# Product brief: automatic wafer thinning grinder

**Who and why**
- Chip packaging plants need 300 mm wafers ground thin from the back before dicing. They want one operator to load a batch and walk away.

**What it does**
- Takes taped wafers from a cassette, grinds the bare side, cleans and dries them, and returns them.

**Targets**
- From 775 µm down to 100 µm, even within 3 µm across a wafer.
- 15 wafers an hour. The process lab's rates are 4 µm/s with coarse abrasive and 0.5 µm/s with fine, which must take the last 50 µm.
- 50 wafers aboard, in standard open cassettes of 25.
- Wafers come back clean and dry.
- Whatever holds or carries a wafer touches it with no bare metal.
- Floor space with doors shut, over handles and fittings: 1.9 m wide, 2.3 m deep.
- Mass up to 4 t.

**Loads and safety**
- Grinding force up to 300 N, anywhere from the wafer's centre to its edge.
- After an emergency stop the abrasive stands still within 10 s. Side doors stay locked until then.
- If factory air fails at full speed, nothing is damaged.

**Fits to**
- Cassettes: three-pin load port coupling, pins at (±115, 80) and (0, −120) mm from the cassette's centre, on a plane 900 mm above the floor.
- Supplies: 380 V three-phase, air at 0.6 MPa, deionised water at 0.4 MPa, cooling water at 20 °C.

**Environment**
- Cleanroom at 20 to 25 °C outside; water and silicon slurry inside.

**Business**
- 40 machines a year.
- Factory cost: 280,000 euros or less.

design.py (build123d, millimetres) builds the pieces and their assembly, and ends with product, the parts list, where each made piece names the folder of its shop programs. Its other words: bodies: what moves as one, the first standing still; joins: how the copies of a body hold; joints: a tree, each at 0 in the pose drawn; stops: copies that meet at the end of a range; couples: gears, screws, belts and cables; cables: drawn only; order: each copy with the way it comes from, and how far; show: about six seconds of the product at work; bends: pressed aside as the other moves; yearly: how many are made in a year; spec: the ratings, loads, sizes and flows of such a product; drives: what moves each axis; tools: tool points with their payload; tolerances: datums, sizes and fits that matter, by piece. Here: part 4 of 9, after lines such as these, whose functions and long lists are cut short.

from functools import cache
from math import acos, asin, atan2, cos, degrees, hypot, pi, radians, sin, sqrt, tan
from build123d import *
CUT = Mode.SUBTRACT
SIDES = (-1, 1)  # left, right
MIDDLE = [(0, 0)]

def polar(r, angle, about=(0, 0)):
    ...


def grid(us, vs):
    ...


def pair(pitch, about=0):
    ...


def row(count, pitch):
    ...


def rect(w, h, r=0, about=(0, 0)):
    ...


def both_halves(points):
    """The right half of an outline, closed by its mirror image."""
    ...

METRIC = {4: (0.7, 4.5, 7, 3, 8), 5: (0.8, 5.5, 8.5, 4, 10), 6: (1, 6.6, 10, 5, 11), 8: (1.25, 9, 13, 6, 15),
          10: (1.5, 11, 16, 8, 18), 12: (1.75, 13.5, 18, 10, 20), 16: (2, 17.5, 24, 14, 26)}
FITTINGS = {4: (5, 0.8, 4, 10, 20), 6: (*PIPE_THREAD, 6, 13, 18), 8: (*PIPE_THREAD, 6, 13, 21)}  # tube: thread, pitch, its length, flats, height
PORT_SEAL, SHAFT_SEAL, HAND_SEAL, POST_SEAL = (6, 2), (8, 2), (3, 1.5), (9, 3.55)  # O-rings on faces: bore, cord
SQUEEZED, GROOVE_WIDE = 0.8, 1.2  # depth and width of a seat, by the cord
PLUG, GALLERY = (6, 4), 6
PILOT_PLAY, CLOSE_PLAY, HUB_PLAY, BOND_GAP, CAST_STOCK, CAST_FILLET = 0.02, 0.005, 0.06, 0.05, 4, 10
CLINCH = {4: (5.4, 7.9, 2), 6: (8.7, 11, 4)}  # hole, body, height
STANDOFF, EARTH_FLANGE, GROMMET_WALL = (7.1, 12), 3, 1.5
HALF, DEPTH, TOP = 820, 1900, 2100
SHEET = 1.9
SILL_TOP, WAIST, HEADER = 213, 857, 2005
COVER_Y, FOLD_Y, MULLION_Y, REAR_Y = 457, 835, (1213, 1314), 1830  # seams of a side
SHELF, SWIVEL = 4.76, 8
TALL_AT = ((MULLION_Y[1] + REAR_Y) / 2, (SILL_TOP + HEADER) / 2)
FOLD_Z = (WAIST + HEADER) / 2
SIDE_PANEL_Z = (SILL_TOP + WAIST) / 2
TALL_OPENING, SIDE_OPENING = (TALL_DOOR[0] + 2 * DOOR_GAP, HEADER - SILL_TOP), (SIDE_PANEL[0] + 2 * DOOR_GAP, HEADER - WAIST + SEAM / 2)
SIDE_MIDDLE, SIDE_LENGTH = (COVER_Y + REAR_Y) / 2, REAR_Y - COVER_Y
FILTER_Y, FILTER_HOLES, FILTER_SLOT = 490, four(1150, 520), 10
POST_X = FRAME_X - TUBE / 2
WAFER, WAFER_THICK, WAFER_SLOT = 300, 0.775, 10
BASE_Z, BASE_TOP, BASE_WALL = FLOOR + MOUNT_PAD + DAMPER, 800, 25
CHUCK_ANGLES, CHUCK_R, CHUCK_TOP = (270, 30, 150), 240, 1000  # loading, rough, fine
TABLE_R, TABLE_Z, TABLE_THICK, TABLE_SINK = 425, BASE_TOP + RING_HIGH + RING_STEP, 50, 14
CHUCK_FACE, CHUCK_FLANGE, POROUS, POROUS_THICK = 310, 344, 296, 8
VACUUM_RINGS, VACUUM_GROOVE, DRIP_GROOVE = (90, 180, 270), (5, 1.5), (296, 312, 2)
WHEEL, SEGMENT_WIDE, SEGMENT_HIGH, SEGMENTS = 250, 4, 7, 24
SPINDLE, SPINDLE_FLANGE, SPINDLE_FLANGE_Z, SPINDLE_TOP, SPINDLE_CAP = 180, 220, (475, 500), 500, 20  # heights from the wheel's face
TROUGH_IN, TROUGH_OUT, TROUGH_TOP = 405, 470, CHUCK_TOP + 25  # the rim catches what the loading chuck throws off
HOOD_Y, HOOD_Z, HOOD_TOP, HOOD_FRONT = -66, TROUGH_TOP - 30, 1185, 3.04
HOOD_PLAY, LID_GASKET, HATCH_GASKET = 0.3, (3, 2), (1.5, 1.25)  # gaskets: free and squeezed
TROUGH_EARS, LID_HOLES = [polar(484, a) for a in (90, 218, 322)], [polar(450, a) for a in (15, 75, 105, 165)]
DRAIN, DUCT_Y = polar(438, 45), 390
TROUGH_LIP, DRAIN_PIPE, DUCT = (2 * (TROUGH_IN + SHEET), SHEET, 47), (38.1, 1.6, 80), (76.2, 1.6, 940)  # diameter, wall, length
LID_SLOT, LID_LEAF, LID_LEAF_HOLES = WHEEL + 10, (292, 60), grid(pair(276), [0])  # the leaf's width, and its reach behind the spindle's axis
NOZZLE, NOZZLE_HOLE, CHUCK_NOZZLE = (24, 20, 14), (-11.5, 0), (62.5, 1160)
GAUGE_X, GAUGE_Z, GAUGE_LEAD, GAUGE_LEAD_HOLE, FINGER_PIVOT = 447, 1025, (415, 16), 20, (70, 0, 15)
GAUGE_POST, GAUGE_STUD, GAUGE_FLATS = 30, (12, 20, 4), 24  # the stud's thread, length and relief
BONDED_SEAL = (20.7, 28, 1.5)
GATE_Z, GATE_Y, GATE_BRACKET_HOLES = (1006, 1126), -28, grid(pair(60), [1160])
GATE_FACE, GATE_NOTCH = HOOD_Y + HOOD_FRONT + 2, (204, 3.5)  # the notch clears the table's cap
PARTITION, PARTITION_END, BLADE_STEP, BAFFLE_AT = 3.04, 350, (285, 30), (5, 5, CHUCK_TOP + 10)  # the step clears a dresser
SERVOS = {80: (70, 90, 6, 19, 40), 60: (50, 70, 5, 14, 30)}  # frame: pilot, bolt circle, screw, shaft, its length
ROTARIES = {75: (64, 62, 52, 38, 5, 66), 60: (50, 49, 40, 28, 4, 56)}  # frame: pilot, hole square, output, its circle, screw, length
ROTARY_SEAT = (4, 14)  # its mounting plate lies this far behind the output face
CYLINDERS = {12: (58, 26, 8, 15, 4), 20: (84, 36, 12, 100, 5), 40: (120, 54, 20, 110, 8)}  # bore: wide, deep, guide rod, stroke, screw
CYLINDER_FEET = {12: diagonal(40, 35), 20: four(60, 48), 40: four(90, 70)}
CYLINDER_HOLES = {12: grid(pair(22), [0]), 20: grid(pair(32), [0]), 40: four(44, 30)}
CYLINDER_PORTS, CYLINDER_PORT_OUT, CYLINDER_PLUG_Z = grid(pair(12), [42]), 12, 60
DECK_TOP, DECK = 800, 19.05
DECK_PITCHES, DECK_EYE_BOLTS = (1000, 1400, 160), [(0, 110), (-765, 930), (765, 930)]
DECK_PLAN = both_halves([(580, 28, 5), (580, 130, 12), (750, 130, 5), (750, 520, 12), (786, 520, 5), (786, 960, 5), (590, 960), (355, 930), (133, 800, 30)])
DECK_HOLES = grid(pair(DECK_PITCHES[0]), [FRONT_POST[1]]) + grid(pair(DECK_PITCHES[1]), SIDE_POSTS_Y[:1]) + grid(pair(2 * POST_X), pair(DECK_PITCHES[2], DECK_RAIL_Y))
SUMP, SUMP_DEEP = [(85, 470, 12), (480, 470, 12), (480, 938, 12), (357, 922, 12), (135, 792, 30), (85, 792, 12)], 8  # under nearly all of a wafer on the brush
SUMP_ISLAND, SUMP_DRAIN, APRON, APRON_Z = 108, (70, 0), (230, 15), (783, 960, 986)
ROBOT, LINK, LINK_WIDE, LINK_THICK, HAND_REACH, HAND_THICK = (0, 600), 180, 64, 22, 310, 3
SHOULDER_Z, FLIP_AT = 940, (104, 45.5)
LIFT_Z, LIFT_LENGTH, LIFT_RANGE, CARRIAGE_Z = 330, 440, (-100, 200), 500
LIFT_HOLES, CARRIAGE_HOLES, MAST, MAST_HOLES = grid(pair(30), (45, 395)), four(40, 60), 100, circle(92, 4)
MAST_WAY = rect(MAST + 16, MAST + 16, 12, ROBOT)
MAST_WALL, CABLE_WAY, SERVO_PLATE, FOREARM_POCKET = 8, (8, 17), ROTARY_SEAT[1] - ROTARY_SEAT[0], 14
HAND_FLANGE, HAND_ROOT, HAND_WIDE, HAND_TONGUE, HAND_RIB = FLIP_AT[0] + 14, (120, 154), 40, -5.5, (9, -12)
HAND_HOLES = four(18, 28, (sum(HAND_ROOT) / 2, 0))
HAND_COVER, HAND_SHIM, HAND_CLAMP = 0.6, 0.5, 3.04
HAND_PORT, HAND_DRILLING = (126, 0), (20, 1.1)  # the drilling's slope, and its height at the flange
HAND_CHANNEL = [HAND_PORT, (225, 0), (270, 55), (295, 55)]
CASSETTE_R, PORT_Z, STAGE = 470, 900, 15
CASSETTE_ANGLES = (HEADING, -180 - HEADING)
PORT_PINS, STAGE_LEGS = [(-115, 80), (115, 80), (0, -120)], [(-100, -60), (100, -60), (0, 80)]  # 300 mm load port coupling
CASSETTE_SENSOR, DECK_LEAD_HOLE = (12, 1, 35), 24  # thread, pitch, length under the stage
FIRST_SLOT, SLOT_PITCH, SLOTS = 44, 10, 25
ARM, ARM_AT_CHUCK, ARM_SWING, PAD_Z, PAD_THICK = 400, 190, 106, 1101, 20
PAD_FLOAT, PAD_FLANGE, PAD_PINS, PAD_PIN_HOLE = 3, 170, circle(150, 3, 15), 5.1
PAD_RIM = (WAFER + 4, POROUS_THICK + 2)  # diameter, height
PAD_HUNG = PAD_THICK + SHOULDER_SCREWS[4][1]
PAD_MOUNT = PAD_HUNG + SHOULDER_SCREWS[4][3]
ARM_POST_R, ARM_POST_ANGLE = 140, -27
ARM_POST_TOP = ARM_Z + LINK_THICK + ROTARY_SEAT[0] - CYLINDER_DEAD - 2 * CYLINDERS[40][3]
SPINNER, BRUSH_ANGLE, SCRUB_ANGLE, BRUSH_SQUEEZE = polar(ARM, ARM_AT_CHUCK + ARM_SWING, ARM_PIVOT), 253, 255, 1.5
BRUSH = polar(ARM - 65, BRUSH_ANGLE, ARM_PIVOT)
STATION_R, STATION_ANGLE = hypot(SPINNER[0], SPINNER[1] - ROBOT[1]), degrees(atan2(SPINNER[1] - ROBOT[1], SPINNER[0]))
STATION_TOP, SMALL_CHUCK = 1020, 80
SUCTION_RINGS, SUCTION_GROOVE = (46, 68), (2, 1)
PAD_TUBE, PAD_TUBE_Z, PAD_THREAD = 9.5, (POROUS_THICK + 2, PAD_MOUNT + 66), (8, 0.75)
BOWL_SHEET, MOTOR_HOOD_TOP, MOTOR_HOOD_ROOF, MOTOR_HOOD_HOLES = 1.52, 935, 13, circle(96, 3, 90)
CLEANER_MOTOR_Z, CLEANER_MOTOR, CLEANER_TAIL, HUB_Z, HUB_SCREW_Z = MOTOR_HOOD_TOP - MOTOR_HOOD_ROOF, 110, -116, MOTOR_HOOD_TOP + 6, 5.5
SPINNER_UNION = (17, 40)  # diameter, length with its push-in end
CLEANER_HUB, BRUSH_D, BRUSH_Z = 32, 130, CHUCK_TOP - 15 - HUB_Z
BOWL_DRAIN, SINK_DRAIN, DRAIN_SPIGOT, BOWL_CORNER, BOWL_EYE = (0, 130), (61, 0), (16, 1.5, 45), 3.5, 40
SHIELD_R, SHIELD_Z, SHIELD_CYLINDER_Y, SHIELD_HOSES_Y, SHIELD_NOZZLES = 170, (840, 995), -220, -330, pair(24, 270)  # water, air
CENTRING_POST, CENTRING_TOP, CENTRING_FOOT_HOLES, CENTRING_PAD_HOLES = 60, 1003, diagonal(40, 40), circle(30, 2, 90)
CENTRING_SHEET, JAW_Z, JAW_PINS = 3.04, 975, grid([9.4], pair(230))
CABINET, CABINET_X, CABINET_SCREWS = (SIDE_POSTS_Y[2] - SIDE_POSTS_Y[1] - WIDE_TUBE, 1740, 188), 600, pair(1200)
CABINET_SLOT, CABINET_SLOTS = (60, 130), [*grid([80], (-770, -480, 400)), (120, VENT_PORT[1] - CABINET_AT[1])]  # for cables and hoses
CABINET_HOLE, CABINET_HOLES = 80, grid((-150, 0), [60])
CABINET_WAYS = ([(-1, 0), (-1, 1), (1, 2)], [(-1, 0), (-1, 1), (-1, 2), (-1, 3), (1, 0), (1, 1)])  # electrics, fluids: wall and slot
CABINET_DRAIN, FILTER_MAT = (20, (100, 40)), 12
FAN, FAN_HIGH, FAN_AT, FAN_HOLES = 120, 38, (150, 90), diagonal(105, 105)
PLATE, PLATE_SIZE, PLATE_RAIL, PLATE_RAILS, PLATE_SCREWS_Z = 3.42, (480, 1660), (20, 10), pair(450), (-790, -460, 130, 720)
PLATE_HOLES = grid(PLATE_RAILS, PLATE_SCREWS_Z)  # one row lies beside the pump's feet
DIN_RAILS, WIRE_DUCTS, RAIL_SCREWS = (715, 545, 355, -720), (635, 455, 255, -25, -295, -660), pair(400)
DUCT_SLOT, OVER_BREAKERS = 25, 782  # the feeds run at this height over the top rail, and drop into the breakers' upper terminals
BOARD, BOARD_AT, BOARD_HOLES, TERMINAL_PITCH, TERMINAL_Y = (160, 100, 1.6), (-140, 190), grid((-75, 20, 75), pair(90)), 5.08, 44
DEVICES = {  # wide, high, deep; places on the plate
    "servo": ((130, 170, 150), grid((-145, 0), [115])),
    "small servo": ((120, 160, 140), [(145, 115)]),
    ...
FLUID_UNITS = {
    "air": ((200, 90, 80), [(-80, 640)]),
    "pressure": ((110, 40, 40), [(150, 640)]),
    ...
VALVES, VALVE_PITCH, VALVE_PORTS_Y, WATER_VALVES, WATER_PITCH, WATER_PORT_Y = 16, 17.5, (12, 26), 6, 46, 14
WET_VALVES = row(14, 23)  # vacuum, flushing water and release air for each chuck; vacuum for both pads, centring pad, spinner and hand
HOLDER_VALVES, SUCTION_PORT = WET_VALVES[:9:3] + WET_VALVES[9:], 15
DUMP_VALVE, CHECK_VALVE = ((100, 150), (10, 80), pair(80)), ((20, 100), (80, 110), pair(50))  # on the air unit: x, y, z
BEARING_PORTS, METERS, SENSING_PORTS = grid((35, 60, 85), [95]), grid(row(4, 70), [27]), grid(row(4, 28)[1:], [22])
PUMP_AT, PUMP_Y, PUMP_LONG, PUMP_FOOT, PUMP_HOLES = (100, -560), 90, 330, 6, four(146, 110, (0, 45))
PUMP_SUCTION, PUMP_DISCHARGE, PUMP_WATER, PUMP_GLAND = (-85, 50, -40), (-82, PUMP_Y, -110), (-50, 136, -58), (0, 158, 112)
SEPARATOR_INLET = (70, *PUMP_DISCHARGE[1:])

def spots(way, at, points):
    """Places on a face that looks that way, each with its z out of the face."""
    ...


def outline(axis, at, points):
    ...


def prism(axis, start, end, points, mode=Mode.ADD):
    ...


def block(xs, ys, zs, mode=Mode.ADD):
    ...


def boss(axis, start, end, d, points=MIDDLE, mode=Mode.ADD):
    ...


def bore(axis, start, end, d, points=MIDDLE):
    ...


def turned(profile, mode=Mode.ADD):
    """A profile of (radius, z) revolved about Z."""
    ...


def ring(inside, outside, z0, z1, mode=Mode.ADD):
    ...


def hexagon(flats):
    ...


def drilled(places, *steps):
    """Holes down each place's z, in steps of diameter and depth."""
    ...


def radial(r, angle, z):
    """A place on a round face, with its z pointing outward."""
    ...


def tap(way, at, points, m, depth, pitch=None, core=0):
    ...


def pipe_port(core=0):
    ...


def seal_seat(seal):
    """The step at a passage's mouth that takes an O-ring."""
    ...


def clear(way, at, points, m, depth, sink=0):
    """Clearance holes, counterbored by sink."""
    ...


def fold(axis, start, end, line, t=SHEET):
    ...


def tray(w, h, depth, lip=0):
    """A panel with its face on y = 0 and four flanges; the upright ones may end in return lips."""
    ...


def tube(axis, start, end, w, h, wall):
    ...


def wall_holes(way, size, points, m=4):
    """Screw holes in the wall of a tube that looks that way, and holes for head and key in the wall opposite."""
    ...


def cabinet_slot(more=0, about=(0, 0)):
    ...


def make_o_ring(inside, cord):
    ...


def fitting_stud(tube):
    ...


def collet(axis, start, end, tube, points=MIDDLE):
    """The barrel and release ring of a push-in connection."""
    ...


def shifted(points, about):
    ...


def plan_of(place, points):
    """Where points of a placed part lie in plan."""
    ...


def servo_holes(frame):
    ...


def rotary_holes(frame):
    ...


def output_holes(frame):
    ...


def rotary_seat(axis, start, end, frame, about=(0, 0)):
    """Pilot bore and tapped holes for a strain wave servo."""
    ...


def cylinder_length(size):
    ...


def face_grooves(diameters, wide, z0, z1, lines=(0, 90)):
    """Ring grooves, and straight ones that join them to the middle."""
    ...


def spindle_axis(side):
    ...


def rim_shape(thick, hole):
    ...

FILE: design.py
def make_hood_rim():
    return rim_shape(SHELF, 4)  # tapped M4


def make_lid_gasket():
    return rim_shape(LID_GASKET[0], METRIC[4][1])


@cache
def make_nozzle(aim, aside=0):
    """The tube comes in along y, and the spout swivels on a ball."""
    wide, deep, high = NOZZLE
    spout = Pos(0, deep / 2, high / 2) * Rot(0, 0, aside) * Rot(-90 - aim, 0, 0)
    with BuildPart() as part:
        prism("Z", 0, high, rect(wide, deep, 2, (-5, 0)))
        collet("Y", -deep / 2, -deep / 2 - CYLINDER_PORT_OUT, 4, [(0, high / 2)])
        with Locations(spout):
            Sphere(4.5)
            Cone(2.5, 1.5, 9, align=(Align.CENTER, Align.CENTER, Align.MIN))
        bore("Y", -deep, deep / 2 + 1, 2.8, [(0, high / 2)])
        drilled([spout * Pos(0, 0, 9)], (1.2, 9))
        clear("+Z", high, [NOZZLE_HOLE], 4, high)
    return part.part


def make_hood_lid():
    with BuildPart() as part:
        boss("Z", 0, SHEET, 2 * TROUGH_OUT + 4)
        block(pair(1000), (-500, HOOD_Y + 1), (0, SHEET), CUT)
        prism("Z", 0, SHEET, rect(90, 100, 4, (0, GATE_Y - 29)), CUT)
        for x, y in map(spindle_axis, SIDES):  # open from each spindle to the front
            prism("Z", 0, SHEET, rect(LID_SLOT, 2 * y + LID_SLOT, LID_SLOT / 2, (x, 0)), CUT)
            bore("Z", 0, SHEET, 4, shifted(LID_LEAF_HOLES, (x, 0)))  # tapped M4
        bore("Z", 0, SHEET, DUCT[0] - 2 * DUCT[1], [(0, DUCT_Y)])
        bore("Z", 0, SHEET, GAUGE_LEAD_HOLE, both_halves([GAUGE_LEAD]))
        clear("+Z", SHEET, LID_HOLES, 4, SHEET)
    return part.part


@cache
def make_lid_leaf():
    """Closes a slot of the lid, and draws out to the front for cleaning the chamber."""
    (wide, reach), y = LID_LEAF, spindle_axis(1)[1]
    with BuildPart() as part:
        prism("Z", 0, SHEET, both_halves([(wide / 2, HOOD_Y + 1, 5), (wide / 2, y + reach, 5)]))
        prism("Z", 0, SHEET, rect(LID_SLOT, 2 * LID_SLOT, LID_SLOT / 2, (0, y + LID_SLOT / 2)), CUT)
        clear("+Z", SHEET, LID_LEAF_HOLES, 4, SHEET)
    return part.part


def make_hood_baffle():
    """Hangs from the lid between the rough and the fine station; the chucks pass under it."""
    _, y, z = BAFFLE_AT
    with BuildPart() as part:
        prism("X", 0, PARTITION, [(y, HOOD_TOP), (y, z, 5), (PARTITION_END, z, 5), (PARTITION_END, HOOD_TOP)])
    return part.part


@cache
def make_splash_collar():
    with BuildPart() as part:
        ring(SPINDLE + 1, WHEEL + 30, 0, 6)
    return part.part


def make_gate():
    foot, (wide, high) = GATE_Z[0] - GATE_Z[1], GATE_NOTCH
    with BuildPart() as part:
        fold("X", *pair(2 * TABLE_R - 10), [(GATE_Y + 18, 0), (GATE_FACE, 0), (GATE_FACE, foot)])
        for side in SIDES:
            block((side * 50, side * TABLE_R), (GATE_FACE + 16, 0), (-SHEET, 0), CUT)
        block(pair(wide), (GATE_FACE, 0), (foot, foot + high), CUT)
        clear("+Z", 0, shifted(CYLINDER_HOLES[20], (0, GATE_Y)), 5, SHEET)
    return part.part


def make_gate_blade():
    """Comes down with the gate between the two grinding chucks, and closes the gap under the baffle."""
    front, foot, (step, deep) = GATE_FACE + SHEET, GATE_Z[0] - GATE_Z[1] + GATE_NOTCH[1], BLADE_STEP
    with BuildPart() as part:
        prism("X", *pair(PARTITION), [(front, -SHEET, -3), (front, foot), (step, foot, 5), (step, -deep, 5), (PARTITION_END, -deep, 5), (PARTITION_END, -SHEET, 5)])
    return part.part


def make_gate_bracket():
    top = GATE_Z[1] + cylinder_length(20) + SHELF
    with BuildPart() as part:
        fold("X", -45, 45, [(GATE_Y + 34, top), (HOOD_Y - SHELF, top), (HOOD_Y - SHELF, HOOD_TOP - 50)], SHELF)
        bore("Z", top - SHELF, top, 5, shifted(CYLINDER_FEET[20], (0, GATE_Y)))  # tapped M5
        clear("+Y", HOOD_Y, GATE_BRACKET_HOLES, 5, SHELF)
    return part.part


@cache
def make_gauge_post():
    high, r, (m, length, relief) = GAUGE_Z - BASE_TOP - SHEET - BONDED_SEAL[2], GAUGE_POST / 2, GAUGE_STUD
    with BuildPart() as part:
        turned([(0, -length), (m / 2, -length, -1.2), (m / 2, -relief), (0.4 * m, -relief), (0.4 * m, 0), (r, 0, -0.5), (r, high, -0.5), (0, high)])  # M12
        for side in SIDES:
            block(pair(GAUGE_POST), (side * GAUGE_FLATS / 2, side * r), (high - 36, high - 16), CUT)  # spanner flats
        tap("+Z", high, MIDDLE, 8, 16)
    return part.part


@cache
def make_gauge_head():
    x, _, z = FINGER_PIVOT
    with BuildPart() as part:
        prism("Z", 0, 12, [(-14, -14, 13), (30, -14), (30, 14), (-14, 14, 13)])
        prism("X", 20, x + 10, rect(44, 42, 5, (0, 21)))
        for side in SIDES:
            block((x - 9, x + 10), pair(8.1, 8 * side), pair(18, z), CUT)
        bore("Y", -18, 18, 5.06, [(x, z)])
        clear("+Z", 12, MIDDLE, 8, 12)
    return part.part


@cache
def make_gauge_finger(side, reach, lift):
    """One feels the wafer and another the chuck's rim, each on a pivot and a transducer of its own; the thickness is their difference."""
    y, ball = 8 * side, CHUCK_TOP + lift + 1.5 - GAUGE_Z - FINGER_PIVOT[2]
    with BuildPart() as part:
        boss("Y", *pair(8, y), 12)
        boss("Y", 0.1 * side, 17.9 * side, 5)
        block((0, reach + 3), pair(6, y), pair(5))
        boss("Z", ball, 0, 2.5, [(reach, y)])
        with Locations((reach, y, ball)):
            Sphere(1.5)
    return part.part


# ======== Deck, cassette stages and robot

def port_place(angle):
    """A cassette's axis, with y toward the robot."""
    return Pos(*polar(CASSETTE_R, angle, ROBOT)) * Rot(0, 0, angle + 90)


CENTRING = Pos(-SPINNER[0], SPINNER[1]) * Rot(0, 0, 90 - STATION_ANGLE)


def make_deck():
    with BuildPart() as part:
        prism("Z", -DECK, 0, DECK_PLAN)
        prism("Z", -DECK, 0, MAST_WAY, CUT)
        prism("Z", -SUMP_DEEP, 0, SUMP, CUT)
        boss("Z", -SUMP_DEEP, 0, SUMP_ISLAND, [BRUSH])  # keeps the brush motor's holes dry
        bore("Z", -DECK, 0, DRAIN_SPIGOT[0] + 2 * BOND_GAP, shifted([SUMP_DRAIN], BRUSH))
        clear("+Z", 0, DECK_HOLES, 6, DECK, 7)
        clear("+Z", 0, plan_of(CENTRING, CENTRING_FOOT_HOLES), 6, DECK)
        clear("+Z", 0, shifted(MOTOR_HOOD_HOLES, SPINNER) + shifted(MOTOR_HOOD_HOLES, BRUSH), 4, DECK)
        bore("Z", -DECK, 0, 8, DECK_EYE_BOLTS + [p for a in CASSETTE_ANGLES for p in plan_of(port_place(a), STAGE_LEGS)])  # tapped M8
        bore("Z", -DECK, 0, 5, shifted(CYLINDER_FEET[20], (SPINNER[0], SPINNER[1] + SHIELD_CYLINDER_Y)))  # tapped M5
        bore("Z", -DECK, 0, BOWL_EYE, [SPINNER, BRUSH])
        bore("Z", -DECK, 0, DECK_LEAD_HOLE, shifted([BOWL_DRAIN, (0, SHIELD_HOSES_Y)], SPINNER))
        bore("Z", -DECK, 0, DECK_LEAD_HOLE, plan_of(CENTRING, MIDDLE + grid(pair(CENTRING_POST + 2 * CYLINDER_PORTS[0][1]), [0])))  # hoses
        bore("Z", -DECK, 0, DECK_LEAD_HOLE, [polar(CASSETTE_R, a, ROBOT) for a in CASSETTE_ANGLES])  # cassette sensors
    return part.part


def make_drip_apron():
    """On the deck's edge behind the brush: it leads spray, and what drips off the wafer's rim, into the sump."""
    (length, lean), (foot, knee, top) = APRON, APRON_Z
    with BuildPart() as part:
        fold("X", *pair(length), [(lean, top), (0, knee), (0, foot)], BOWL_SHEET)
    return part.part


@cache
def make_stage():
    with BuildPart() as part:
        prism("Z", -STAGE, 0, both_halves([(70, -150, 15), (145, -75, 15), (145, 105, 15)]))
        bore("Z", -STAGE, 0, 8, PORT_PINS)
        bore("Z", -STAGE, 0, CASSETTE_SENSOR[0])  # tapped M12 x 1
        clear("+Z", 0, STAGE_LEGS, 8, STAGE, 9)
    return part.part


@cache
def make_cassette_sensor():
    """z = 0 is the face of its lock nut, under the stage."""
    d, _, under = CASSETTE_SENSOR
    with BuildPart() as part:
        turned([(0, -under), (d / 2 - 1, -under, -0.5), (d / 2 - 1, -20), (d / 2, -20), (d / 2, STAGE + 1, -0.5), (0, STAGE + 1)])
        prism("Z", -4, 0, hexagon(17))
    return part.part


@cache
def make_stage_leg():
    with BuildPart() as part:
        ring(9, 30, 0, PORT_Z - STAGE - DECK_TOP)
    return part.part


@cache
def make_port_pin():
    with BuildPart() as part:  # kinematic coupling pin of a 300 mm load port
        turned([(0, -12), (3.5, -12), (4.01, -11), (4.01, 0), (6, 0), (6, 8.5, 6), (1.5, 13, 3), (0, 13)])
    return part.part


@cache
def make_cassette():
    with BuildPart() as part:  # wafer slots for 300 mm, on a FOUP's three grooves
        prism("Z", 4, 312, both_halves([(80, -160, 20), (160, -75, 20), (160, 120, 3)]))
        prism("Z", 22, 304, both_halves([(76, -152, 15), (151, -72, 15), (151, 121)]), CUT)
        prism("Y", -161, -150, rect(110, 250, 15, (0, 165)), CUT)
        with Locations(*[(side * 144, 10, FIRST_SLOT - 1.25 + SLOT_PITCH * k) for side in SIDES for k in range(SLOTS)]):
            Box(18, 140, 2.5)
        for x, y in PORT_PINS:
            groove = outline("X", 0, [(-11.5, 3), (11.5, 3), (0, 14.5)])
            extrude(Pos(x, y) * Rot(0, 0, degrees(atan2(y, x))) * groove, amount=30, both=True, mode=CUT)
    return part.part


@cache
def make_wafer():
    with BuildPart() as part:
        boss("Z", 0, WAFER_THICK, WAFER)
        prism("Z", 0, WAFER_THICK, [(-2, -WAFER / 2 - 1), (2, -WAFER / 2 - 1), (0, 1 - WAFER / 2)], CUT)
    return part.part


def carriage_section(play):
    return both_halves([(30 + play, -13 + play), (30 + play, -20), (34 + play, -24), (30 + play, -28), (30 + play, -46)])


def make_lift_case():
    """Ball screw slide with its back on y = 0 and its motor below."""
    with BuildPart() as part:
        block(pair(86), (-36, 0), (0, LIFT_LENGTH))
        prism("Z", -108, 0, rect(60, 60, 6, (0, -31)))
        prism("Z", 25, LIFT_LENGTH - 25, carriage_section(0.04), CUT)
        clear("-Y", -13, LIFT_HOLES, 6, 13, 7)
    return part.part


def make_lift_carriage():
    with BuildPart() as part:
        prism("Z", -45, 45, carriage_section(0))
        bore("Y", -46, -32, 6, CARRIAGE_HOLES)
    return part.part


def make_robot_mast():
    top = SHOULDER_Z - ROTARY_SEAT[1] - CARRIAGE_Z
    with BuildPart() as part:
        tube("Z", -45, top, MAST, MAST, MAST_WALL)
        wall_holes("+Y", MAST, CARRIAGE_HOLES, 6)
        tap("+Z", top, MAST_HOLES, 4, 10)
    return part.part


def make_mast_cap():
    with BuildPart() as part:
        prism("Z", -ROTARY_SEAT[1], -ROTARY_SEAT[0], rect(MAST + 6, MAST + 6, 14))
        rotary_seat("Z", -ROTARY_SEAT[1], 0, 75)
        clear("+Z", -ROTARY_SEAT[0], MAST_HOLES, 4, 10, 5)
    return part.part


def link_bar(length, end_radius, way):
    r = LINK_WIDE / 2
    prism("Z", 0, LINK_THICK, [(-r, -r, r), (length + r, -r, end_radius), (length + r, r, end_radius), (-r, r, r)])
    prism("Z", 0, CABLE_WAY[1], rect(way + CABLE_WAY[0], CABLE_WAY[0], CABLE_WAY[0] / 2, (way / 2, 0)), CUT)  # deep enough for the leads to turn on a radius of 16


def make_upper_arm():
    seat = LINK_THICK - SERVO_PLATE
    with BuildPart() as part:
        link_bar(LINK, 6, LINK / 2)
        block((LINK - 34, LINK + 34), pair(LINK_WIDE), (0, seat), CUT)
        prism("Z", 0, seat, rect(96, 44, 10, (88, 0)), CUT)
        rotary_seat("Z", 0, LINK_THICK, 60, (LINK, 0))
        clear("+Z", LINK_THICK, output_holes(75), 5, LINK_THICK, 10)
        bore("Z", 0, LINK_THICK, 10)
    return part.part


def make_forearm():
    with BuildPart() as part:
        link_bar(LINK, LINK_WIDE / 2, LINK)
        prism("Z", 0, FOREARM_POCKET, rect(116, 44, 10, (LINK / 2, 0)), CUT)
        clear("+Z", LINK_THICK, output_holes(60), 4, LINK_THICK, 10)
        clear("-Z", 0, shifted(output_holes(60), (LINK, 0)), 4, LINK_THICK, 10)
        bore("Z", 0, LINK_THICK, 10, grid((0, LINK), [0]))
    return part.part


def make_wrist():
    """z = 0 is the top of the forearm."""
    (x, z), (near, far) = FLIP_AT, ROTARY_SEAT
    with BuildPart() as part:
        prism("Y", *pair(LINK_WIDE), [(-32, near), (x - near, near), (x - near, z + 32), (x - far, z + 32), (x - far, far), (-32, far)])
        rotary_seat("Z", near, far, 60)
        rotary_seat("X", x - far, x - near, 60, (0, z))
    return part.part


def hand_drilling():
    slope, z = HAND_DRILLING
    return Pos(FLIP_AT[0], 0, z) * Rot(0, slope - 90, 0)


def make_hand_holder():
    """Vacuum comes through the hollow flip drive, runs down the rib and rises into the hand."""
    x, seat, (rib, keel) = FLIP_AT[0], -HAND_THICK / 2, HAND_RIB
    half = [(HAND_FLANGE - 1, rib), (HAND_FLANGE, rib), (HAND_FLANGE, rib / 2, 3.5), (HAND_PORT[0] + 8, rib / 2, 3)]
    with BuildPart() as part:
        prism("X", x, HAND_FLANGE, rect(HAND_WIDE, HAND_WIDE, 8))
        block((HAND_FLANGE, HAND_ROOT[1]), pair(HAND_WIDE), (HAND_TONGUE, seat))
        prism("Z", keel, HAND_TONGUE, half + [(u, -v, *r) for u, v, *r in reversed(half)])
        clear("+X", HAND_FLANGE + 4, output_holes(60), 4, HAND_FLANGE + 4 - x, HAND_FLANGE - x)
        bore("Z", HAND_TONGUE, seat, 4, HAND_HOLES)  # tapped M4
        tap("-X", x, MIDDLE, 5, 5.5)
        drilled([hand_drilling()], (2, (HAND_PORT[0] - x) / cos(radians(HAND_DRILLING[0]))))
        drilled(spots("+Z", seat, [HAND_PORT]), seal_seat(HAND_SEAL), (HAND_SEAL[0], 7.5))
    return part.part

@cache
def make_hand_clamp(thick):
    with BuildPart() as part:
        prism("Z", 0, thick, rect(HAND_ROOT[1] - HAND_ROOT[0], HAND_WIDE, 3, (sum(HAND_ROOT) / 2, 0)))
        clear("+Z", thick, HAND_HOLES, 4, thick)
    return part.part


def hand_blade(z0, z1):
    """A fork that straddles the small chucks."""
    tip = HAND_REACH + 60
    half = [(HAND_ROOT[0], HAND_WIDE / 2, 2), (190, HAND_WIDE / 2, 30), (245, 65, 30), (tip, 65, 9), (tip, 45, 9), (HAND_REACH - 48, 45, 44)]
    prism("Z", z0, z1, half + [(x, -y, r) for x, y, r in reversed(half)])
    clear("+Z", z1, HAND_HOLES, 4, z1 - z0)


def make_hand():
    low, top = HAND_COVER - HAND_THICK / 2, HAND_THICK / 2
    ends = [(HAND_CHANNEL[-1][0], side * HAND_CHANNEL[-1][1]) for side in SIDES]
    with BuildPart() as part:
        hand_blade(low, top)
        with BuildSketch(Plane.XY.offset(low)):  # vacuum channel, closed by the cover
            for a, b in zip(HAND_CHANNEL, HAND_CHANNEL[1:]):
                SlotCenterPoint((Vector(a) + Vector(b)) / 2, b, 4)
            mirror(about=Plane.XZ)
        extrude(amount=0.8, dir=(0, 0, 1), mode=CUT)
        for _, y in ends:
            prism("Z", top - 0.4, top, rect(70, 8, 3.9, (HAND_REACH + 10, y)), CUT)  # suction pockets
        bore("Z", low, top, 2.5, ends)
    return part.part


def make_hand_cover():
    with BuildPart() as part:
        hand_blade(0, HAND_COVER)
        bore("Z", 0, HAND_COVER, HAND_SEAL[0], [HAND_PORT])
    return part.part


# ======== Centring table, transfer arms and cleaner

def make_centring_post():
    high = CENTRING_TOP - DECK_TOP
    with BuildPart() as part:
        block(pair(CENTRING_POST), pair(CENTRING_POST), (0, high))
        drilled(spots("-Z", 0, MIDDLE), *pipe_port(high))  # vacuum
        tap("-Z", 0, CENTRING_FOOT_HOLES, 6, 14)
        tap("+Z", high, CENTRING_PAD_HOLES, 4, 12)
        for side, way in zip(SIDES, ("-X", "+X")):
            tap(way, side * CENTRING_POST / 2, [(side * u, JAW_Z - DECK_TOP + v) for u, v in CYLINDER_FEET[12]], 4, 8)
    return part.part


def make_centring_table():
    reach = CENTRING_POST / 2 + cylinder_length(12) + JAW_PINS[0][0] + CYLINDERS[12][3] / 2
    with BuildPart() as part:
        prism("Z", 0, CENTRING_SHEET, rect(290, 270, 20))
        for at in grid(pair(2 * reach), [y for _, y in JAW_PINS]):
            prism("Z", 0, CENTRING_SHEET, rect(32, 15, 7.5, at), CUT)
        clear("+Z", CENTRING_SHEET, CENTRING_PAD_HOLES, 4, CENTRING_SHEET)
        bore("Z", 0, CENTRING_SHEET, seal_seat(POST_SEAL)[0])  # holds the O-ring between post and pad
    return part.part


def suction_face(top):
    wide, deep = SUCTION_GROOVE
    face_grooves(SUCTION_RINGS, wide, top - deep, top, lines=[0])


def make_centring_pad():
    high = STATION_TOP - CENTRING_TOP - CENTRING_SHEET
    with BuildPart() as part:
        turned([(2.5, 0), (SMALL_CHUCK / 2, 0, -0.5), (SMALL_CHUCK / 2, high, 1), (2.5, high)])
        suction_face(high)
        clear("+Z", high, CENTRING_PAD_HOLES, 4, high, 6)
    return part.part


@cache
def make_centring_jaw():
    with BuildPart() as part:
        prism("Z", -12, 12, rect(19, 250, 3, (9.5, 0)))
        bore("Z", -12, 12, 8, JAW_PINS)
        clear("+X", 19, CYLINDER_HOLES[12], 4, 19, 7)
    return part.part


@cache
def make_centring_pin():
    top = STATION_TOP + 7 - JAW_Z - 12
    with BuildPart() as part:
        turned([(0, -16), (3.5, -16), (4.03, -15), (4.03, 0), (6, 0), (6, top - 2), (4, top), (0, top)])
    return part.part


@cache
def make_arm_pedestal():
    with BuildPart() as part:
        prism("Z", 0, ARM_POST_TOP - BASE_TOP, rect(116, 88, 6))
        clear("-Z", 0, CYLINDER_FEET[40], 8, ARM_POST_TOP - BASE_TOP)
    return part.part


@cache
def make_arm_bracket():
    """From the arm's pivot at the origin to its lift on +x."""
    with BuildPart() as part:
        prism("Z", 0, 20, [(-40, -40, 6), (60, -40, 20), (ARM_POST_R + 40, -26, 6), (ARM_POST_R + 40, 26, 6), (60, 40, 20), (-40, 40, 6)])
        block(pair(82), pair(82), (10, 20), CUT)
        rotary_seat("Z", 0, 10, 75)
        clear("+Z", 20, shifted(CYLINDER_HOLES[40], (ARM_POST_R, 0)), 8, 20, 9)
    return part.part


@cache
def make_transfer_arm():
    with BuildPart() as part:
        prism("Z", 0, LINK_THICK, [(-30, -30, 30), (40, -30, 20), (70, -20, 20), (ARM - 70, -20, 20), (ARM - 40, -32, 10), (ARM + 32, -32, 6),
                                   (ARM + 32, 32, 6), (ARM - 40, 32, 10), (ARM - 70, 20, 20), (70, 20, 20), (40, 30, 20), (-30, 30, 30)])
        block(pair(68, ARM), pair(LINK_WIDE), (10, LINK_THICK), CUT)
        rotary_seat("Z", 0, 10, 60, (ARM, 0))
        clear("-Z", 0, output_holes(75), 5, LINK_THICK, 10)
        bore("Z", 0, LINK_THICK, 10)
    return part.part


def make_pad_stem():
    """Carries the loading pad, which does not turn."""
    pilot, _, out, _, m, _ = ROTARIES[60]
    with BuildPart() as part:
        turned([(5, 0), (5, -22), (40, -22), (40, -ROTARY_SEAT[1]), (pilot / 2 - PILOT_PLAY, -ROTARY_SEAT[1]), (pilot / 2 - PILOT_PLAY, -5, -1), (out / 2, -5), (out / 2, 0, -0.5)])
        block(pair(60), pair(60), (-22, 0), Mode.INTERSECT)
        clear("-Z", -22, rotary_holes(60), m, 8)
        tap("+Z", 0, output_holes(60), m, 10)
    return part.part


@cache
def make_pad_flange():
    """The pad hangs under it on three shoulder screws, and settles level on a wafer by its own weight while the lift runs on."""
    low = PAD_THICK + PAD_FLOAT
    with BuildPart() as part:
        turned([(6, low), (PAD_FLANGE / 2, low, -0.5), (PAD_FLANGE / 2, PAD_HUNG, -0.5), (24, PAD_HUNG, 1), (24, PAD_MOUNT, -0.5), (6, PAD_MOUNT)])
        clear("-Z", low, output_holes(60), 4, PAD_MOUNT - low, PAD_MOUNT - low - 5)
        bore("Z", low, PAD_HUNG, PAD_PIN_HOLE, PAD_PINS)
    return part.part


@cache
def make_pad_cup():
    """A low step centres the rim."""
    (wide, deep), (d, high), step = VACUUM_GROOVE, PAD_RIM, POROUS / 2 - BOND_GAP
    with BuildPart() as part:
        turned([(0, POROUS_THICK), (step, POROUS_THICK), (step, high), (d / 2, high), (d / 2, 13, 1), (PAD_FLANGE / 2, PAD_THICK), (0, PAD_THICK)])
        face_grooves(VACUUM_RINGS, wide, POROUS_THICK, POROUS_THICK + deep)
        bore("Z", 0, PAD_THICK, PAD_THREAD[0])  # tapped M8 x 0.75
        tap("+Z", PAD_THICK, PAD_PINS, 4, 8.3, core=9.8)
    return part.part


@cache
def make_pad_rim():
    """Keeps the wafer's edge off the aluminium cup."""
    d, high = PAD_RIM
    with BuildPart() as part:
        turned([(POROUS / 2, 0), (d / 2, 0, -0.5), (d / 2, high), (POROUS / 2, high)])
    return part.part


@cache
def make_pad_tube():
    """Takes the vacuum through the pad's drive or stem; its thread is sealed into the cup."""
    r, stud, (low, high) = PAD_TUBE / 2, PAD_THREAD[0] / 2, PAD_TUBE_Z
    with BuildPart() as part:
        turned([(0, low), (stud, low, -0.6), (stud, PAD_THICK - 1.8), (stud - 0.6, PAD_THICK - 1.8), (stud - 0.6, PAD_THICK), (r, PAD_THICK), (r, high, -0.3), (0, high)])
        for side in SIDES:
            block(pair(PAD_TUBE), (side * stud, side * r), (high - 7, high), CUT)  # spanner flats
        tap("+Z", high, MIDDLE, 5, 6, core=high - low)
    return part.part


def make_bowl(r, top, drain):
    with BuildPart() as part:
        high, t = top - DECK_TOP, BOWL_SHEET
        turned([(BOWL_EYE / 2, 0), (r, 0, BOWL_CORNER + t), (r, high), (r - t, high), (r - t, t, BOWL_CORNER), (BOWL_EYE / 2, t)])
        clear("+Z", t, MOTOR_HOOD_HOLES, 4, t)
        bore("Z", 0, t, DRAIN_SPIGOT[0] - 2 * DRAIN_SPIGOT[1], [drain])
    return part.part


@cache
def make_motor_hood():
    high = MOTOR_HOOD_TOP - DECK_TOP - BOWL_SHEET - HATCH_GASKET[1]
    roof, pilot = high - MOTOR_HOOD_ROOF, SERVOS[60][0] / 2
    with BuildPart() as part:
        turned([(43, 0, -0.5), (53, 0, -0.5), (53, high, 4), (12, high, 1), (12, high + 4, -0.5), (7.5, high + 4), (7.5, roof + 3.5), (pilot, roof + 3.5), (pilot, roof, -0.5), (43, roof, 1)])
        tap("-Z", 0, MOTOR_HOOD_HOLES, 4, 12)
        bore("Z", roof, high, 5, servo_holes(60))  # tapped M5; the screws fill them and are set with sealant
    return part.part


@cache
def make_hood_gasket():
    """Seals a motor hood to the floor of its basin, round the eye and round each screw."""
    with BuildPart() as part:
        ring(80, SUMP_ISLAND, 0, HATCH_GASKET[0])
        clear("+Z", HATCH_GASKET[0], MOTOR_HOOD_HOLES, 4, HATCH_GASKET[0])
    return part.part


def shaft_seat(top):
    """The bore for the hollow 14 mm shaft, with its O-ring, passage and set screw."""
    deep = CLEANER_MOTOR_Z + SERVOS[60][4] - HUB_Z
    bore("Z", 0, deep, SERVOS[60][3])
    drilled(spots("-Z", deep, MIDDLE), seal_seat(PORT_SEAL), (GALLERY, top - deep))
    bore("X", 0, CLEANER_HUB / 2, 5, [(0, HUB_SCREW_Z)])  # tapped M5


def make_spinner_chuck():
    high, hub = STATION_TOP - HUB_Z, CLEANER_HUB / 2
    with BuildPart() as part:
        turned([(0, 0), (hub, 0, -0.5), (hub, high - 20, 5), (SMALL_CHUCK / 2, high - 6), (SMALL_CHUCK / 2, high, 1), (0, high)])
        suction_face(high)
        shaft_seat(high)
    return part.part


def make_spinner_union():
    """Takes the vacuum into the spinner's shaft at its full speed."""
    d, high = SPINNER_UNION
    with BuildPart() as part:
        fitting_stud(4)
        boss("Z", 5, high - CYLINDER_PORT_OUT, d)
        collet("Z", high - CYLINDER_PORT_OUT, high, 4)
        bore("Z", -FITTINGS[4][2], high, 2.8)
    return part.part


def make_brush_disc():
    hub = CLEANER_HUB / 2
    with BuildPart() as part:
        turned([(0, 0), (hub, 0, -0.5), (hub, BRUSH_Z - 7, 5), (BRUSH_D / 2, BRUSH_Z - 7, -1), (BRUSH_D / 2, BRUSH_Z, -0.5), (0, BRUSH_Z)])
        shaft_seat(BRUSH_Z)
    return part.part


def make_brush():
    with BuildPart() as part:
        turned([(10, BRUSH_Z), (BRUSH_D / 2, BRUSH_Z), (BRUSH_D / 2, CHUCK_TOP - HUB_Z, 3), (10, CHUCK_TOP - HUB_Z, 3)])
    return part.part


LUG_TOP = DECK_TOP + cylinder_length(20) + SHELF
ON_THE_LUG = [Rot(0, 0, a + 90) * Pos(0, -SHIELD_R - 1.5 - NOZZLE[1] / 2, LUG_TOP) for a in SHIELD_NOZZLES]


def make_spinner_shield():
    with BuildPart() as part:
        ring(2 * (SHIELD_R - BOWL_SHEET), 2 * SHIELD_R, *SHIELD_Z)
        drilled([radial(SHIELD_R, a, LUG_TOP + NOZZLE[2] / 2) for a in SHIELD_NOZZLES], (10, 2 * BOWL_SHEET))
    return part.part


def make_shield_lug():
    with BuildPart() as part:
        prism("Z", 0, SHELF, rect(120, 80, 4, (0, SHIELD_CYLINDER_Y + 24)))
        bore("Z", 0, SHELF, 2 * SHIELD_R)
        clear("+Z", SHELF, shifted(CYLINDER_HOLES[20], (0, SHIELD_CYLINDER_Y)), 5, SHELF)
        bore("Z", 0, SHELF, 4, [p for at in ON_THE_LUG for p in plan_of(at, [NOZZLE_HOLE])])  # tapped M4
    return part.part


def make_fan_filter():
    with BuildPart() as part:
        block(pair(1175), pair(575), (-3, 0))
        block(pair(1120), pair(575), (-180, -3))
        block(pair(1080), pair(535), (-180, -175), CUT)
        ring(90, 320, -30, 0, CUT)
        with BuildSketch(), Locations(*FILTER_HOLES):  # slotted along the roof rails
            SlotOverall(FILTER_SLOT, METRIC[6][1])
        extrude(amount=-3, mode=CUT)
    return part.part


# ======== Cabinets. What stands on a mounting plate has its back on y = 0.

def cabinet_shell(ways):
    tray(*CABINET)
    bore("X", *pair(CABINET[0]), METRIC[5][1], grid([POST_X - CABINET_X], CABINET_SCREWS))
    for wall, slot in ways:
        prism("X", *sorted((0, wall * CABINET[0])), cabinet_slot(0, CABINET_SLOTS[slot]), CUT)
    bore("Z", 0, CABINET[1], CABINET_HOLE, CABINET_HOLES)


def make_electrics_cabinet():
    with BuildPart() as part:
        cabinet_shell(CABINET_WAYS[0])
        bore("Z", 0, CABINET[1], CLINCH[4][0], shifted(FAN_HOLES, FAN_AT))
        with BuildSketch():  # cooling air comes in through the floor and leaves under the fan
            with Locations(FAN_AT), GridLocations(0, 10, 1, 9):
                SlotOverall(FAN - 30, 7)
        extrude(amount=CABINET[1], both=True, mode=CUT)
    return part.part


def make_fluids_cabinet():
    with BuildPart() as part:
        cabinet_shell(CABINET_WAYS[1])
        bore("Z", -CABINET[1], 0, CABINET_DRAIN[0], CABINET_DRAIN[1:])  # a leak runs out into the drip tray
    return part.part


def make_filter_mat():
    with BuildPart() as part:
        prism("Z", 0, FILTER_MAT, rect(FAN, FAN, 6))
        for z in (0, FILTER_MAT - 2):
            prism("Z", z, z + 2, rect(FAN - 20, FAN - 20, 4), CUT)
    return part.part


def make_cabinet_fan():
    with BuildPart() as part:
        prism("Z", 0, FAN_HIGH, rect(FAN, FAN, 6))
        ring(50, FAN - 6, 0, FAN_HIGH, CUT)
        with PolarLocations(41, 7):
            Box(36, 5, FAN_HIGH, align=(Align.CENTER, Align.CENTER, Align.MIN))
        clear("+Z", FAN_HIGH, FAN_HOLES, 4, FAN_HIGH)
    return part.part


@cache
def make_plate_rail():
    """Welded down a cabinet's back, it carries an edge of the mounting plate along its whole height."""
    wide, thick = PLATE_RAIL
    with BuildPart() as part:
        prism("Z", *pair(PLATE_SIZE[1]), rect(wide, thick))
        bore("Y", *pair(thick), 6, grid([0], PLATE_SCREWS_Z))  # tapped M6
    return part.part


def ear_holes(units):
    return [(x, z + v) for (_, h, _), places in units.values() for x, z in places for v in pair(h + 14)]


def mounting_plate(units, rails=()):
    with BuildPart() as part:
        prism("Y", -PLATE, 0, rect(*PLATE_SIZE, 5))
        clear("+Y", 0, PLATE_HOLES, 6, PLATE)
        bore("Y", -PLATE, 0, 4, ear_holes(units) + grid(RAIL_SCREWS, rails))  # tapped M4
    return part.part


def make_electrics_plate():
    return mounting_plate(DEVICES, DIN_RAILS)


def make_fluids_plate():
    with BuildPart() as part:
        add(mounting_plate(FLUID_UNITS))
        bore("Y", -PLATE, 0, STANDOFF[0], [(BOARD_AT[0] - x, BOARD_AT[1] + y) for x, y in BOARD_HOLES])
        bore("Y", -PLATE, 0, CLINCH[6][0], shifted(PUMP_HOLES, PUMP_AT))
    return part.part


def make_interface_board():
    with BuildPart() as part:
        prism("Z", 0, BOARD[2], rect(*BOARD[:2]))
        clear("+Z", BOARD[2], BOARD_HOLES, 4, BOARD[2])
    return part.part


@cache
def make_din_rail():
    with BuildPart() as part:
        prism("X", -215, 215, [(y, z) for z, y in both_halves([(13.5, 0), (13.5, 6.5), (17.5, 6.5), (17.5, 7.5), (12.5, 7.5), (12.5, 1)])])
        clear("+Y", 1, grid(RAIL_SCREWS, [0]), 4, 1)
    return part.part


@cache
def make_wire_duct():
    with BuildPart() as part:
        block(pair(430), (0, 60), pair(40))
        block(pair(430), (2, 60), pair(36), CUT)
        with Locations(*[(DUCT_SLOT * k, 40, 0) for k in range(-8, 9)]):
            Box(8, 50, 40, mode=CUT)
    return part.part


def terminal_row(y, zs, ways, pitch):
    """The wells of the clamping screws, in a face that looks toward +y."""
    drilled(spots("+Y", y, grid(row(ways, pitch), zs)), (min(round(0.6 * pitch), 8), 4))


def rail_case(w, h, d, ways):
    """Clips onto an EN 60715 rail 35 x 7.5, and has its terminals in both shoulders."""
    shoulder = d - 18
    prism("X", *pair(w), [(y, z) for z, y in both_halves([(h / 2, 3), (h / 2, shoulder), (h / 4, shoulder), (h / 4, d)])])
    prism("X", *pair(w), [(y, z) for z, y in both_halves([(16.9, 3), (16.9, 6.5), (17.5, 6.5), (17.5, 7.5)])], CUT)
    terminal_row(shoulder, pair(0.75 * h), ways, w / ways)


@cache
def make_breaker(w, h, d, poles):
    with BuildPart() as part:
        rail_case(w, h, d, poles)
        for x in row(poles, w / poles):
            prism("X", *pair(8, x), [(d, -8), (d + 8, 2), (d + 8, 6), (d, 6)])
        prism("X", *pair(w - 4), rect(6, 8, 2, (d + 9, 4)))  # the bar that ties the toggles
    return part.part


@cache
def make_contactor(w, h, d, poles):
    with BuildPart() as part:
        rail_case(w, h, d, poles)
        terminal_row(d, pair(h / 3), 4, w / 4)  # coil and mirror contacts
        block(pair(20), (d - 3, d), pair(10), CUT)  # position indicator
    return part.part


@cache
def make_rail_module(w, h, d, ways):
    with BuildPart() as part:
        rail_case(w, h, d, ways)
        boss("Y", d, d + 1, 3, grid(row(ways, w / ways), [h / 6]))  # status lamps
        block(pair(w - 12), (d - 0.5, d), (-h / 5, h / 12), CUT)
        with Locations(*[(0, d / 2, z) for z in pair(h)]), GridLocations(w / ways, 0, ways, 1):
            Box(3, d / 4, 4, mode=CUT)  # vents
    return part.part


@cache
def make_terminal_strip(w, h, d, ways):
    with BuildPart() as part:
        rail_case(w, h, d, ways)
        with Locations((0, d, 0)), GridLocations(w / ways, 0, ways - 1, 1):
            Box(0.6, 4, h, mode=CUT)  # between the blocks
    return part.part


def ears(w, h):
    block(pair(w), (0, 3), pair(h + 28))
    clear("+Y", 3, grid([0], pair(h + 14)), 4, 3)


@cache
def make_device(w, h, d):
    front = d - 8
    with BuildPart() as part:
        ears(w, h)
        prism("Y", 3, front, rect(w, h, 2))
        block(pair(w * 0.6), (front - 1, front), (h * 0.25, h * 0.4), CUT)  # display
        boss("Y", front, front + 1.5, 5, grid(row(4, w / 6), [h * 0.18]))  # keys
        for x in pair(w / 2.5):
            block(pair(12, x), (front - 12, front), pair(14, h * 0.04), CUT)  # service sockets
        block(pair(w * 0.6), (front, d), (-h * 0.45, -h * 0.1))
        terminal_row(d, (-h * 0.2, -h * 0.35), 3, w / 5)  # mains and motor
    return part.part


def make_line_filter(w, h, d):
    with BuildPart() as part:
        ears(w, h)
        prism("Y", 3, d, rect(w, h - 50, 3))
        block(pair(w - 12), (3, d / 2), pair(h))
        terminal_row(d / 2, pair(h - 25), 4, 11)
    return part.part


@cache
def make_inverter(w, h, d):
    with BuildPart() as part:
        add(make_device(w, h, d))
        with Locations((0, 35, 0)), GridLocations(9, 0, 15, 1):
            Box(7, 50, h, mode=CUT)  # between the fins of the heat sink
    return part.part


def make_braking_resistor(w, h, d):
    """One element for each inverter, on a finned heat sink."""
    with BuildPart() as part:
        ears(w, h)
        block(pair(w), (3, d), pair(h))
        with Locations((0, d, 0)), GridLocations(10, 0, 11, 1):
            Box(7, d, h, mode=CUT)
    return part.part


def make_air_unit(w, h, d):
    with BuildPart() as part:
        ears(w, h)
        block(pair(w), (3, d), pair(h - 30))
        boss("Z", -150, 0, 50, grid(pair(w - 64), [d / 2 + 8]))  # filter and mist separator
        boss("Z", 0, 90, 44, [(-40, d / 2 + 12)])  # regulator
    return part.part


def make_dump_valve():
    """Last module of the air unit: two monitored valves in series, which vent the valve terminal when their coils drop."""
    xs, ys, (low, high) = DUMP_VALVE
    with BuildPart() as part:
        block(*DUMP_VALVE)
        for x in pair(24, sum(xs) / 2):
            prism("Z", high, high + 36, rect(20, 30, 2, (x, sum(ys) / 2)))
        collet("Z", low, low - CYLINDER_PORT_OUT, 10, [(sum(xs) / 2, sum(ys) / 2)])
        boss("Y", ys[1], ys[1] + 45, 24, [(sum(xs) / 2, 0)])  # silencer
    return part.part


def make_check_valve():
    """Branches the bearing air off ahead of the dump valve, and keeps the receiver from blowing back."""
    with BuildPart() as part:
        block(*CHECK_VALVE)
        for way, z, ports in zip(("-Z", "+Z"), CHECK_VALVE[2], (BEARING_PORTS[1:], BEARING_PORTS)):
            drilled(spots(way, z, ports), (6, 10))
    return part.part


def make_valve_block(w, h, d, valves, pitch, ports):
    with BuildPart() as part:
        ears(w, h)
        block(pair(w), (3, d / 2), pair(h))
        with Locations((0, 0.75 * d, 0)), GridLocations(pitch, 0, valves, 1):
            Box(pitch - 4, d / 2, h - 16)
        for edge in SIDES:
            bore("Z", edge * (h / 2 - 8), edge * h / 2, 3, grid(row(valves, pitch), ports))
    return part.part


def make_vacuum_valves(w, h, d):
    """Diaphragm valves for wet service. A chuck's three valves share one outlet, and each of the eight outlets has a vacuum switch."""
    with BuildPart() as part:
        ears(w, h)
        block(pair(w), (3, d / 2), pair(h))
        with Locations(*[(x, 0.75 * d, 0) for x in WET_VALVES]):
            Box(19, d / 2, h - 16)
        boss("Y", d, d + 8, 14, grid(HOLDER_VALVES, [0]))
        drilled(spots("+Z", h / 2, grid(HOLDER_VALVES[3:5], [WATER_PORT_Y])), (4, 8))
        drilled(spots("-Z", -h / 2, grid(HOLDER_VALVES[:3] + HOLDER_VALVES[5:], [WATER_PORT_Y])), (6, 8))
        drilled(spots("-Z", -h / 2, [(SUCTION_PORT, WATER_PORT_Y)]), (16, 12))
    return part.part


def make_pressure_switch(w, h, d):
    with BuildPart() as part:
        add(make_device(w, h, d))
        collet("Z", h / 2, h / 2 + CYLINDER_PORT_OUT, 4, SENSING_PORTS)
    return part.part


def make_flow_meters(w, h, d):
    with BuildPart() as part:
        ears(w, h)
        for edge in SIDES:
            block(pair(w), (3, d), (edge * (h / 2 - 22), edge * h / 2))
        boss("Z", *pair(h), 22, METERS)
        for x, y in METERS:
            block((x + 6, x + 20), (3, y), pair(30))  # reed switch
            boss("Y", d, d + 14, 16, [(x, 11 - h / 2)])  # needle valve
        bore("Z", *pair(h), 6, METERS)
    return part.part


def make_separator(w, h, d):
    """Behind the pump, at room pressure: the air leaves above and the water runs out below."""
    axis = [(0, d - w / 2 + 5)]
    with BuildPart() as part:
        boss("Z", *pair(h - 40), w - 10, axis)
        fillet(part.edges().filter_by(GeomType.CIRCLE), 8)
        block(pair(w / 2), (3, d / 2), pair(h - 60))
        ears(w, h)
        boss("Z", 80, 92, w + 4, axis)  # clamp band of the head
        boss("Z", *pair(h), w / 3, axis)  # vent and drain
        boss("X", 0, SEPARATOR_INLET[0], 26, [SEPARATOR_INLET[1:]])
    return part.part


def make_vacuum_pump():
    """It hangs by its feet, with the motor above the pump head."""
    axis, top = [(0, PUMP_Y)], PUMP_LONG / 2
    with BuildPart() as part:
        prism("Y", 0, PUMP_FOOT, rect(164, 130, 6, (0, 45)))
        block(pair(70), (PUMP_FOOT, PUMP_Y), (-10, 100))
        boss("Z", -40, 125, 108, axis)
        with Locations((0, PUMP_Y, 45)), PolarLocations(56, 20):
            Box(12, 3, 160)
        boss("Z", 125, top, 126, axis)  # fan cowl
        prism("Y", PUMP_Y + 50, PUMP_Y + 82, rect(64, 70, 6, (0, 65)))  # terminal box
        boss("Z", 100, PUMP_GLAND[2], 15, [PUMP_GLAND[:2]])
        boss("Z", -70, -40, 80, axis)
        boss("Z", 15 - top, -70, 150, axis)
        boss("X", PUMP_DISCHARGE[0], 0, 26, [PUMP_DISCHARGE[1:], (PUMP_SUCTION[1], PUMP_DISCHARGE[2])])
        boss("Z", PUMP_DISCHARGE[2] - 16, PUMP_SUCTION[2], 32, [PUMP_SUCTION[:2]])  # inlet with its check valve
        collet("Z", -70, PUMP_WATER[2], 6, [PUMP_WATER[:2]])
        clear("+Y", PUMP_FOOT, PUMP_HOLES, 6, PUMP_FOOT)
    return part.part


# ======== Places of the modules

HOME, OVER, OUT, BACK = Location(), Rot(180, 0, 0), Rot(90, 0, 0), Rot(-90, 0, 0)  # z up, down, to the front, to the rear


def on_side(side, y, z):
    """A side panel's face, with x to the front and y inward; on the right it is turned upside down."""
    return Pos(side * HALF, y, z) * Rot(0, 90 + 90 * side, 0) * Rot(0, 0, -90)


def each(places, *steps):
    return [place * step for place in places for step in steps]


def up(z):
    return Pos(0, 0, z)


def seated(seal, places):
    """O-rings in their seats; each place has its z out of the face."""
    return [at * up(-SQUEEZED * seal[1] / 2) * make_o_ring(*seal) for at in places]


def handed(side, points):
    return [(side * x, y) for x, y in points]


TALL_DOORS = [on_side(s, *TALL_AT) for s in SIDES]
SIDE_DOORS = [on_side(s, FOLD_Y, HEADER - SIDE_OPENING[1] / 2) for s in SIDES]
REAR_LEAVES = [on_side(s, (FOLD_Y + MULLION_Y[0]) / 2, FOLD_Z) for s in SIDES]
FRONT_LEAVES = [on_side(s, (COVER_Y + FOLD_Y) / 2, FOLD_Z) for s in SIDES]
SIDE_PANELS = [Pos(s * HALF, FOLD_Y, SIDE_PANEL_Z) * Rot(0, 0, 90 * s) for s in SIDES]
MULLIONS = [on_side(s, sum(MULLION_Y) / 2, TALL_AT[1]) for s in SIDES]
SILLS = [Pos(s * HALF, SIDE_MIDDLE) * Rot(0, 0, 90 * s) for s in SIDES]
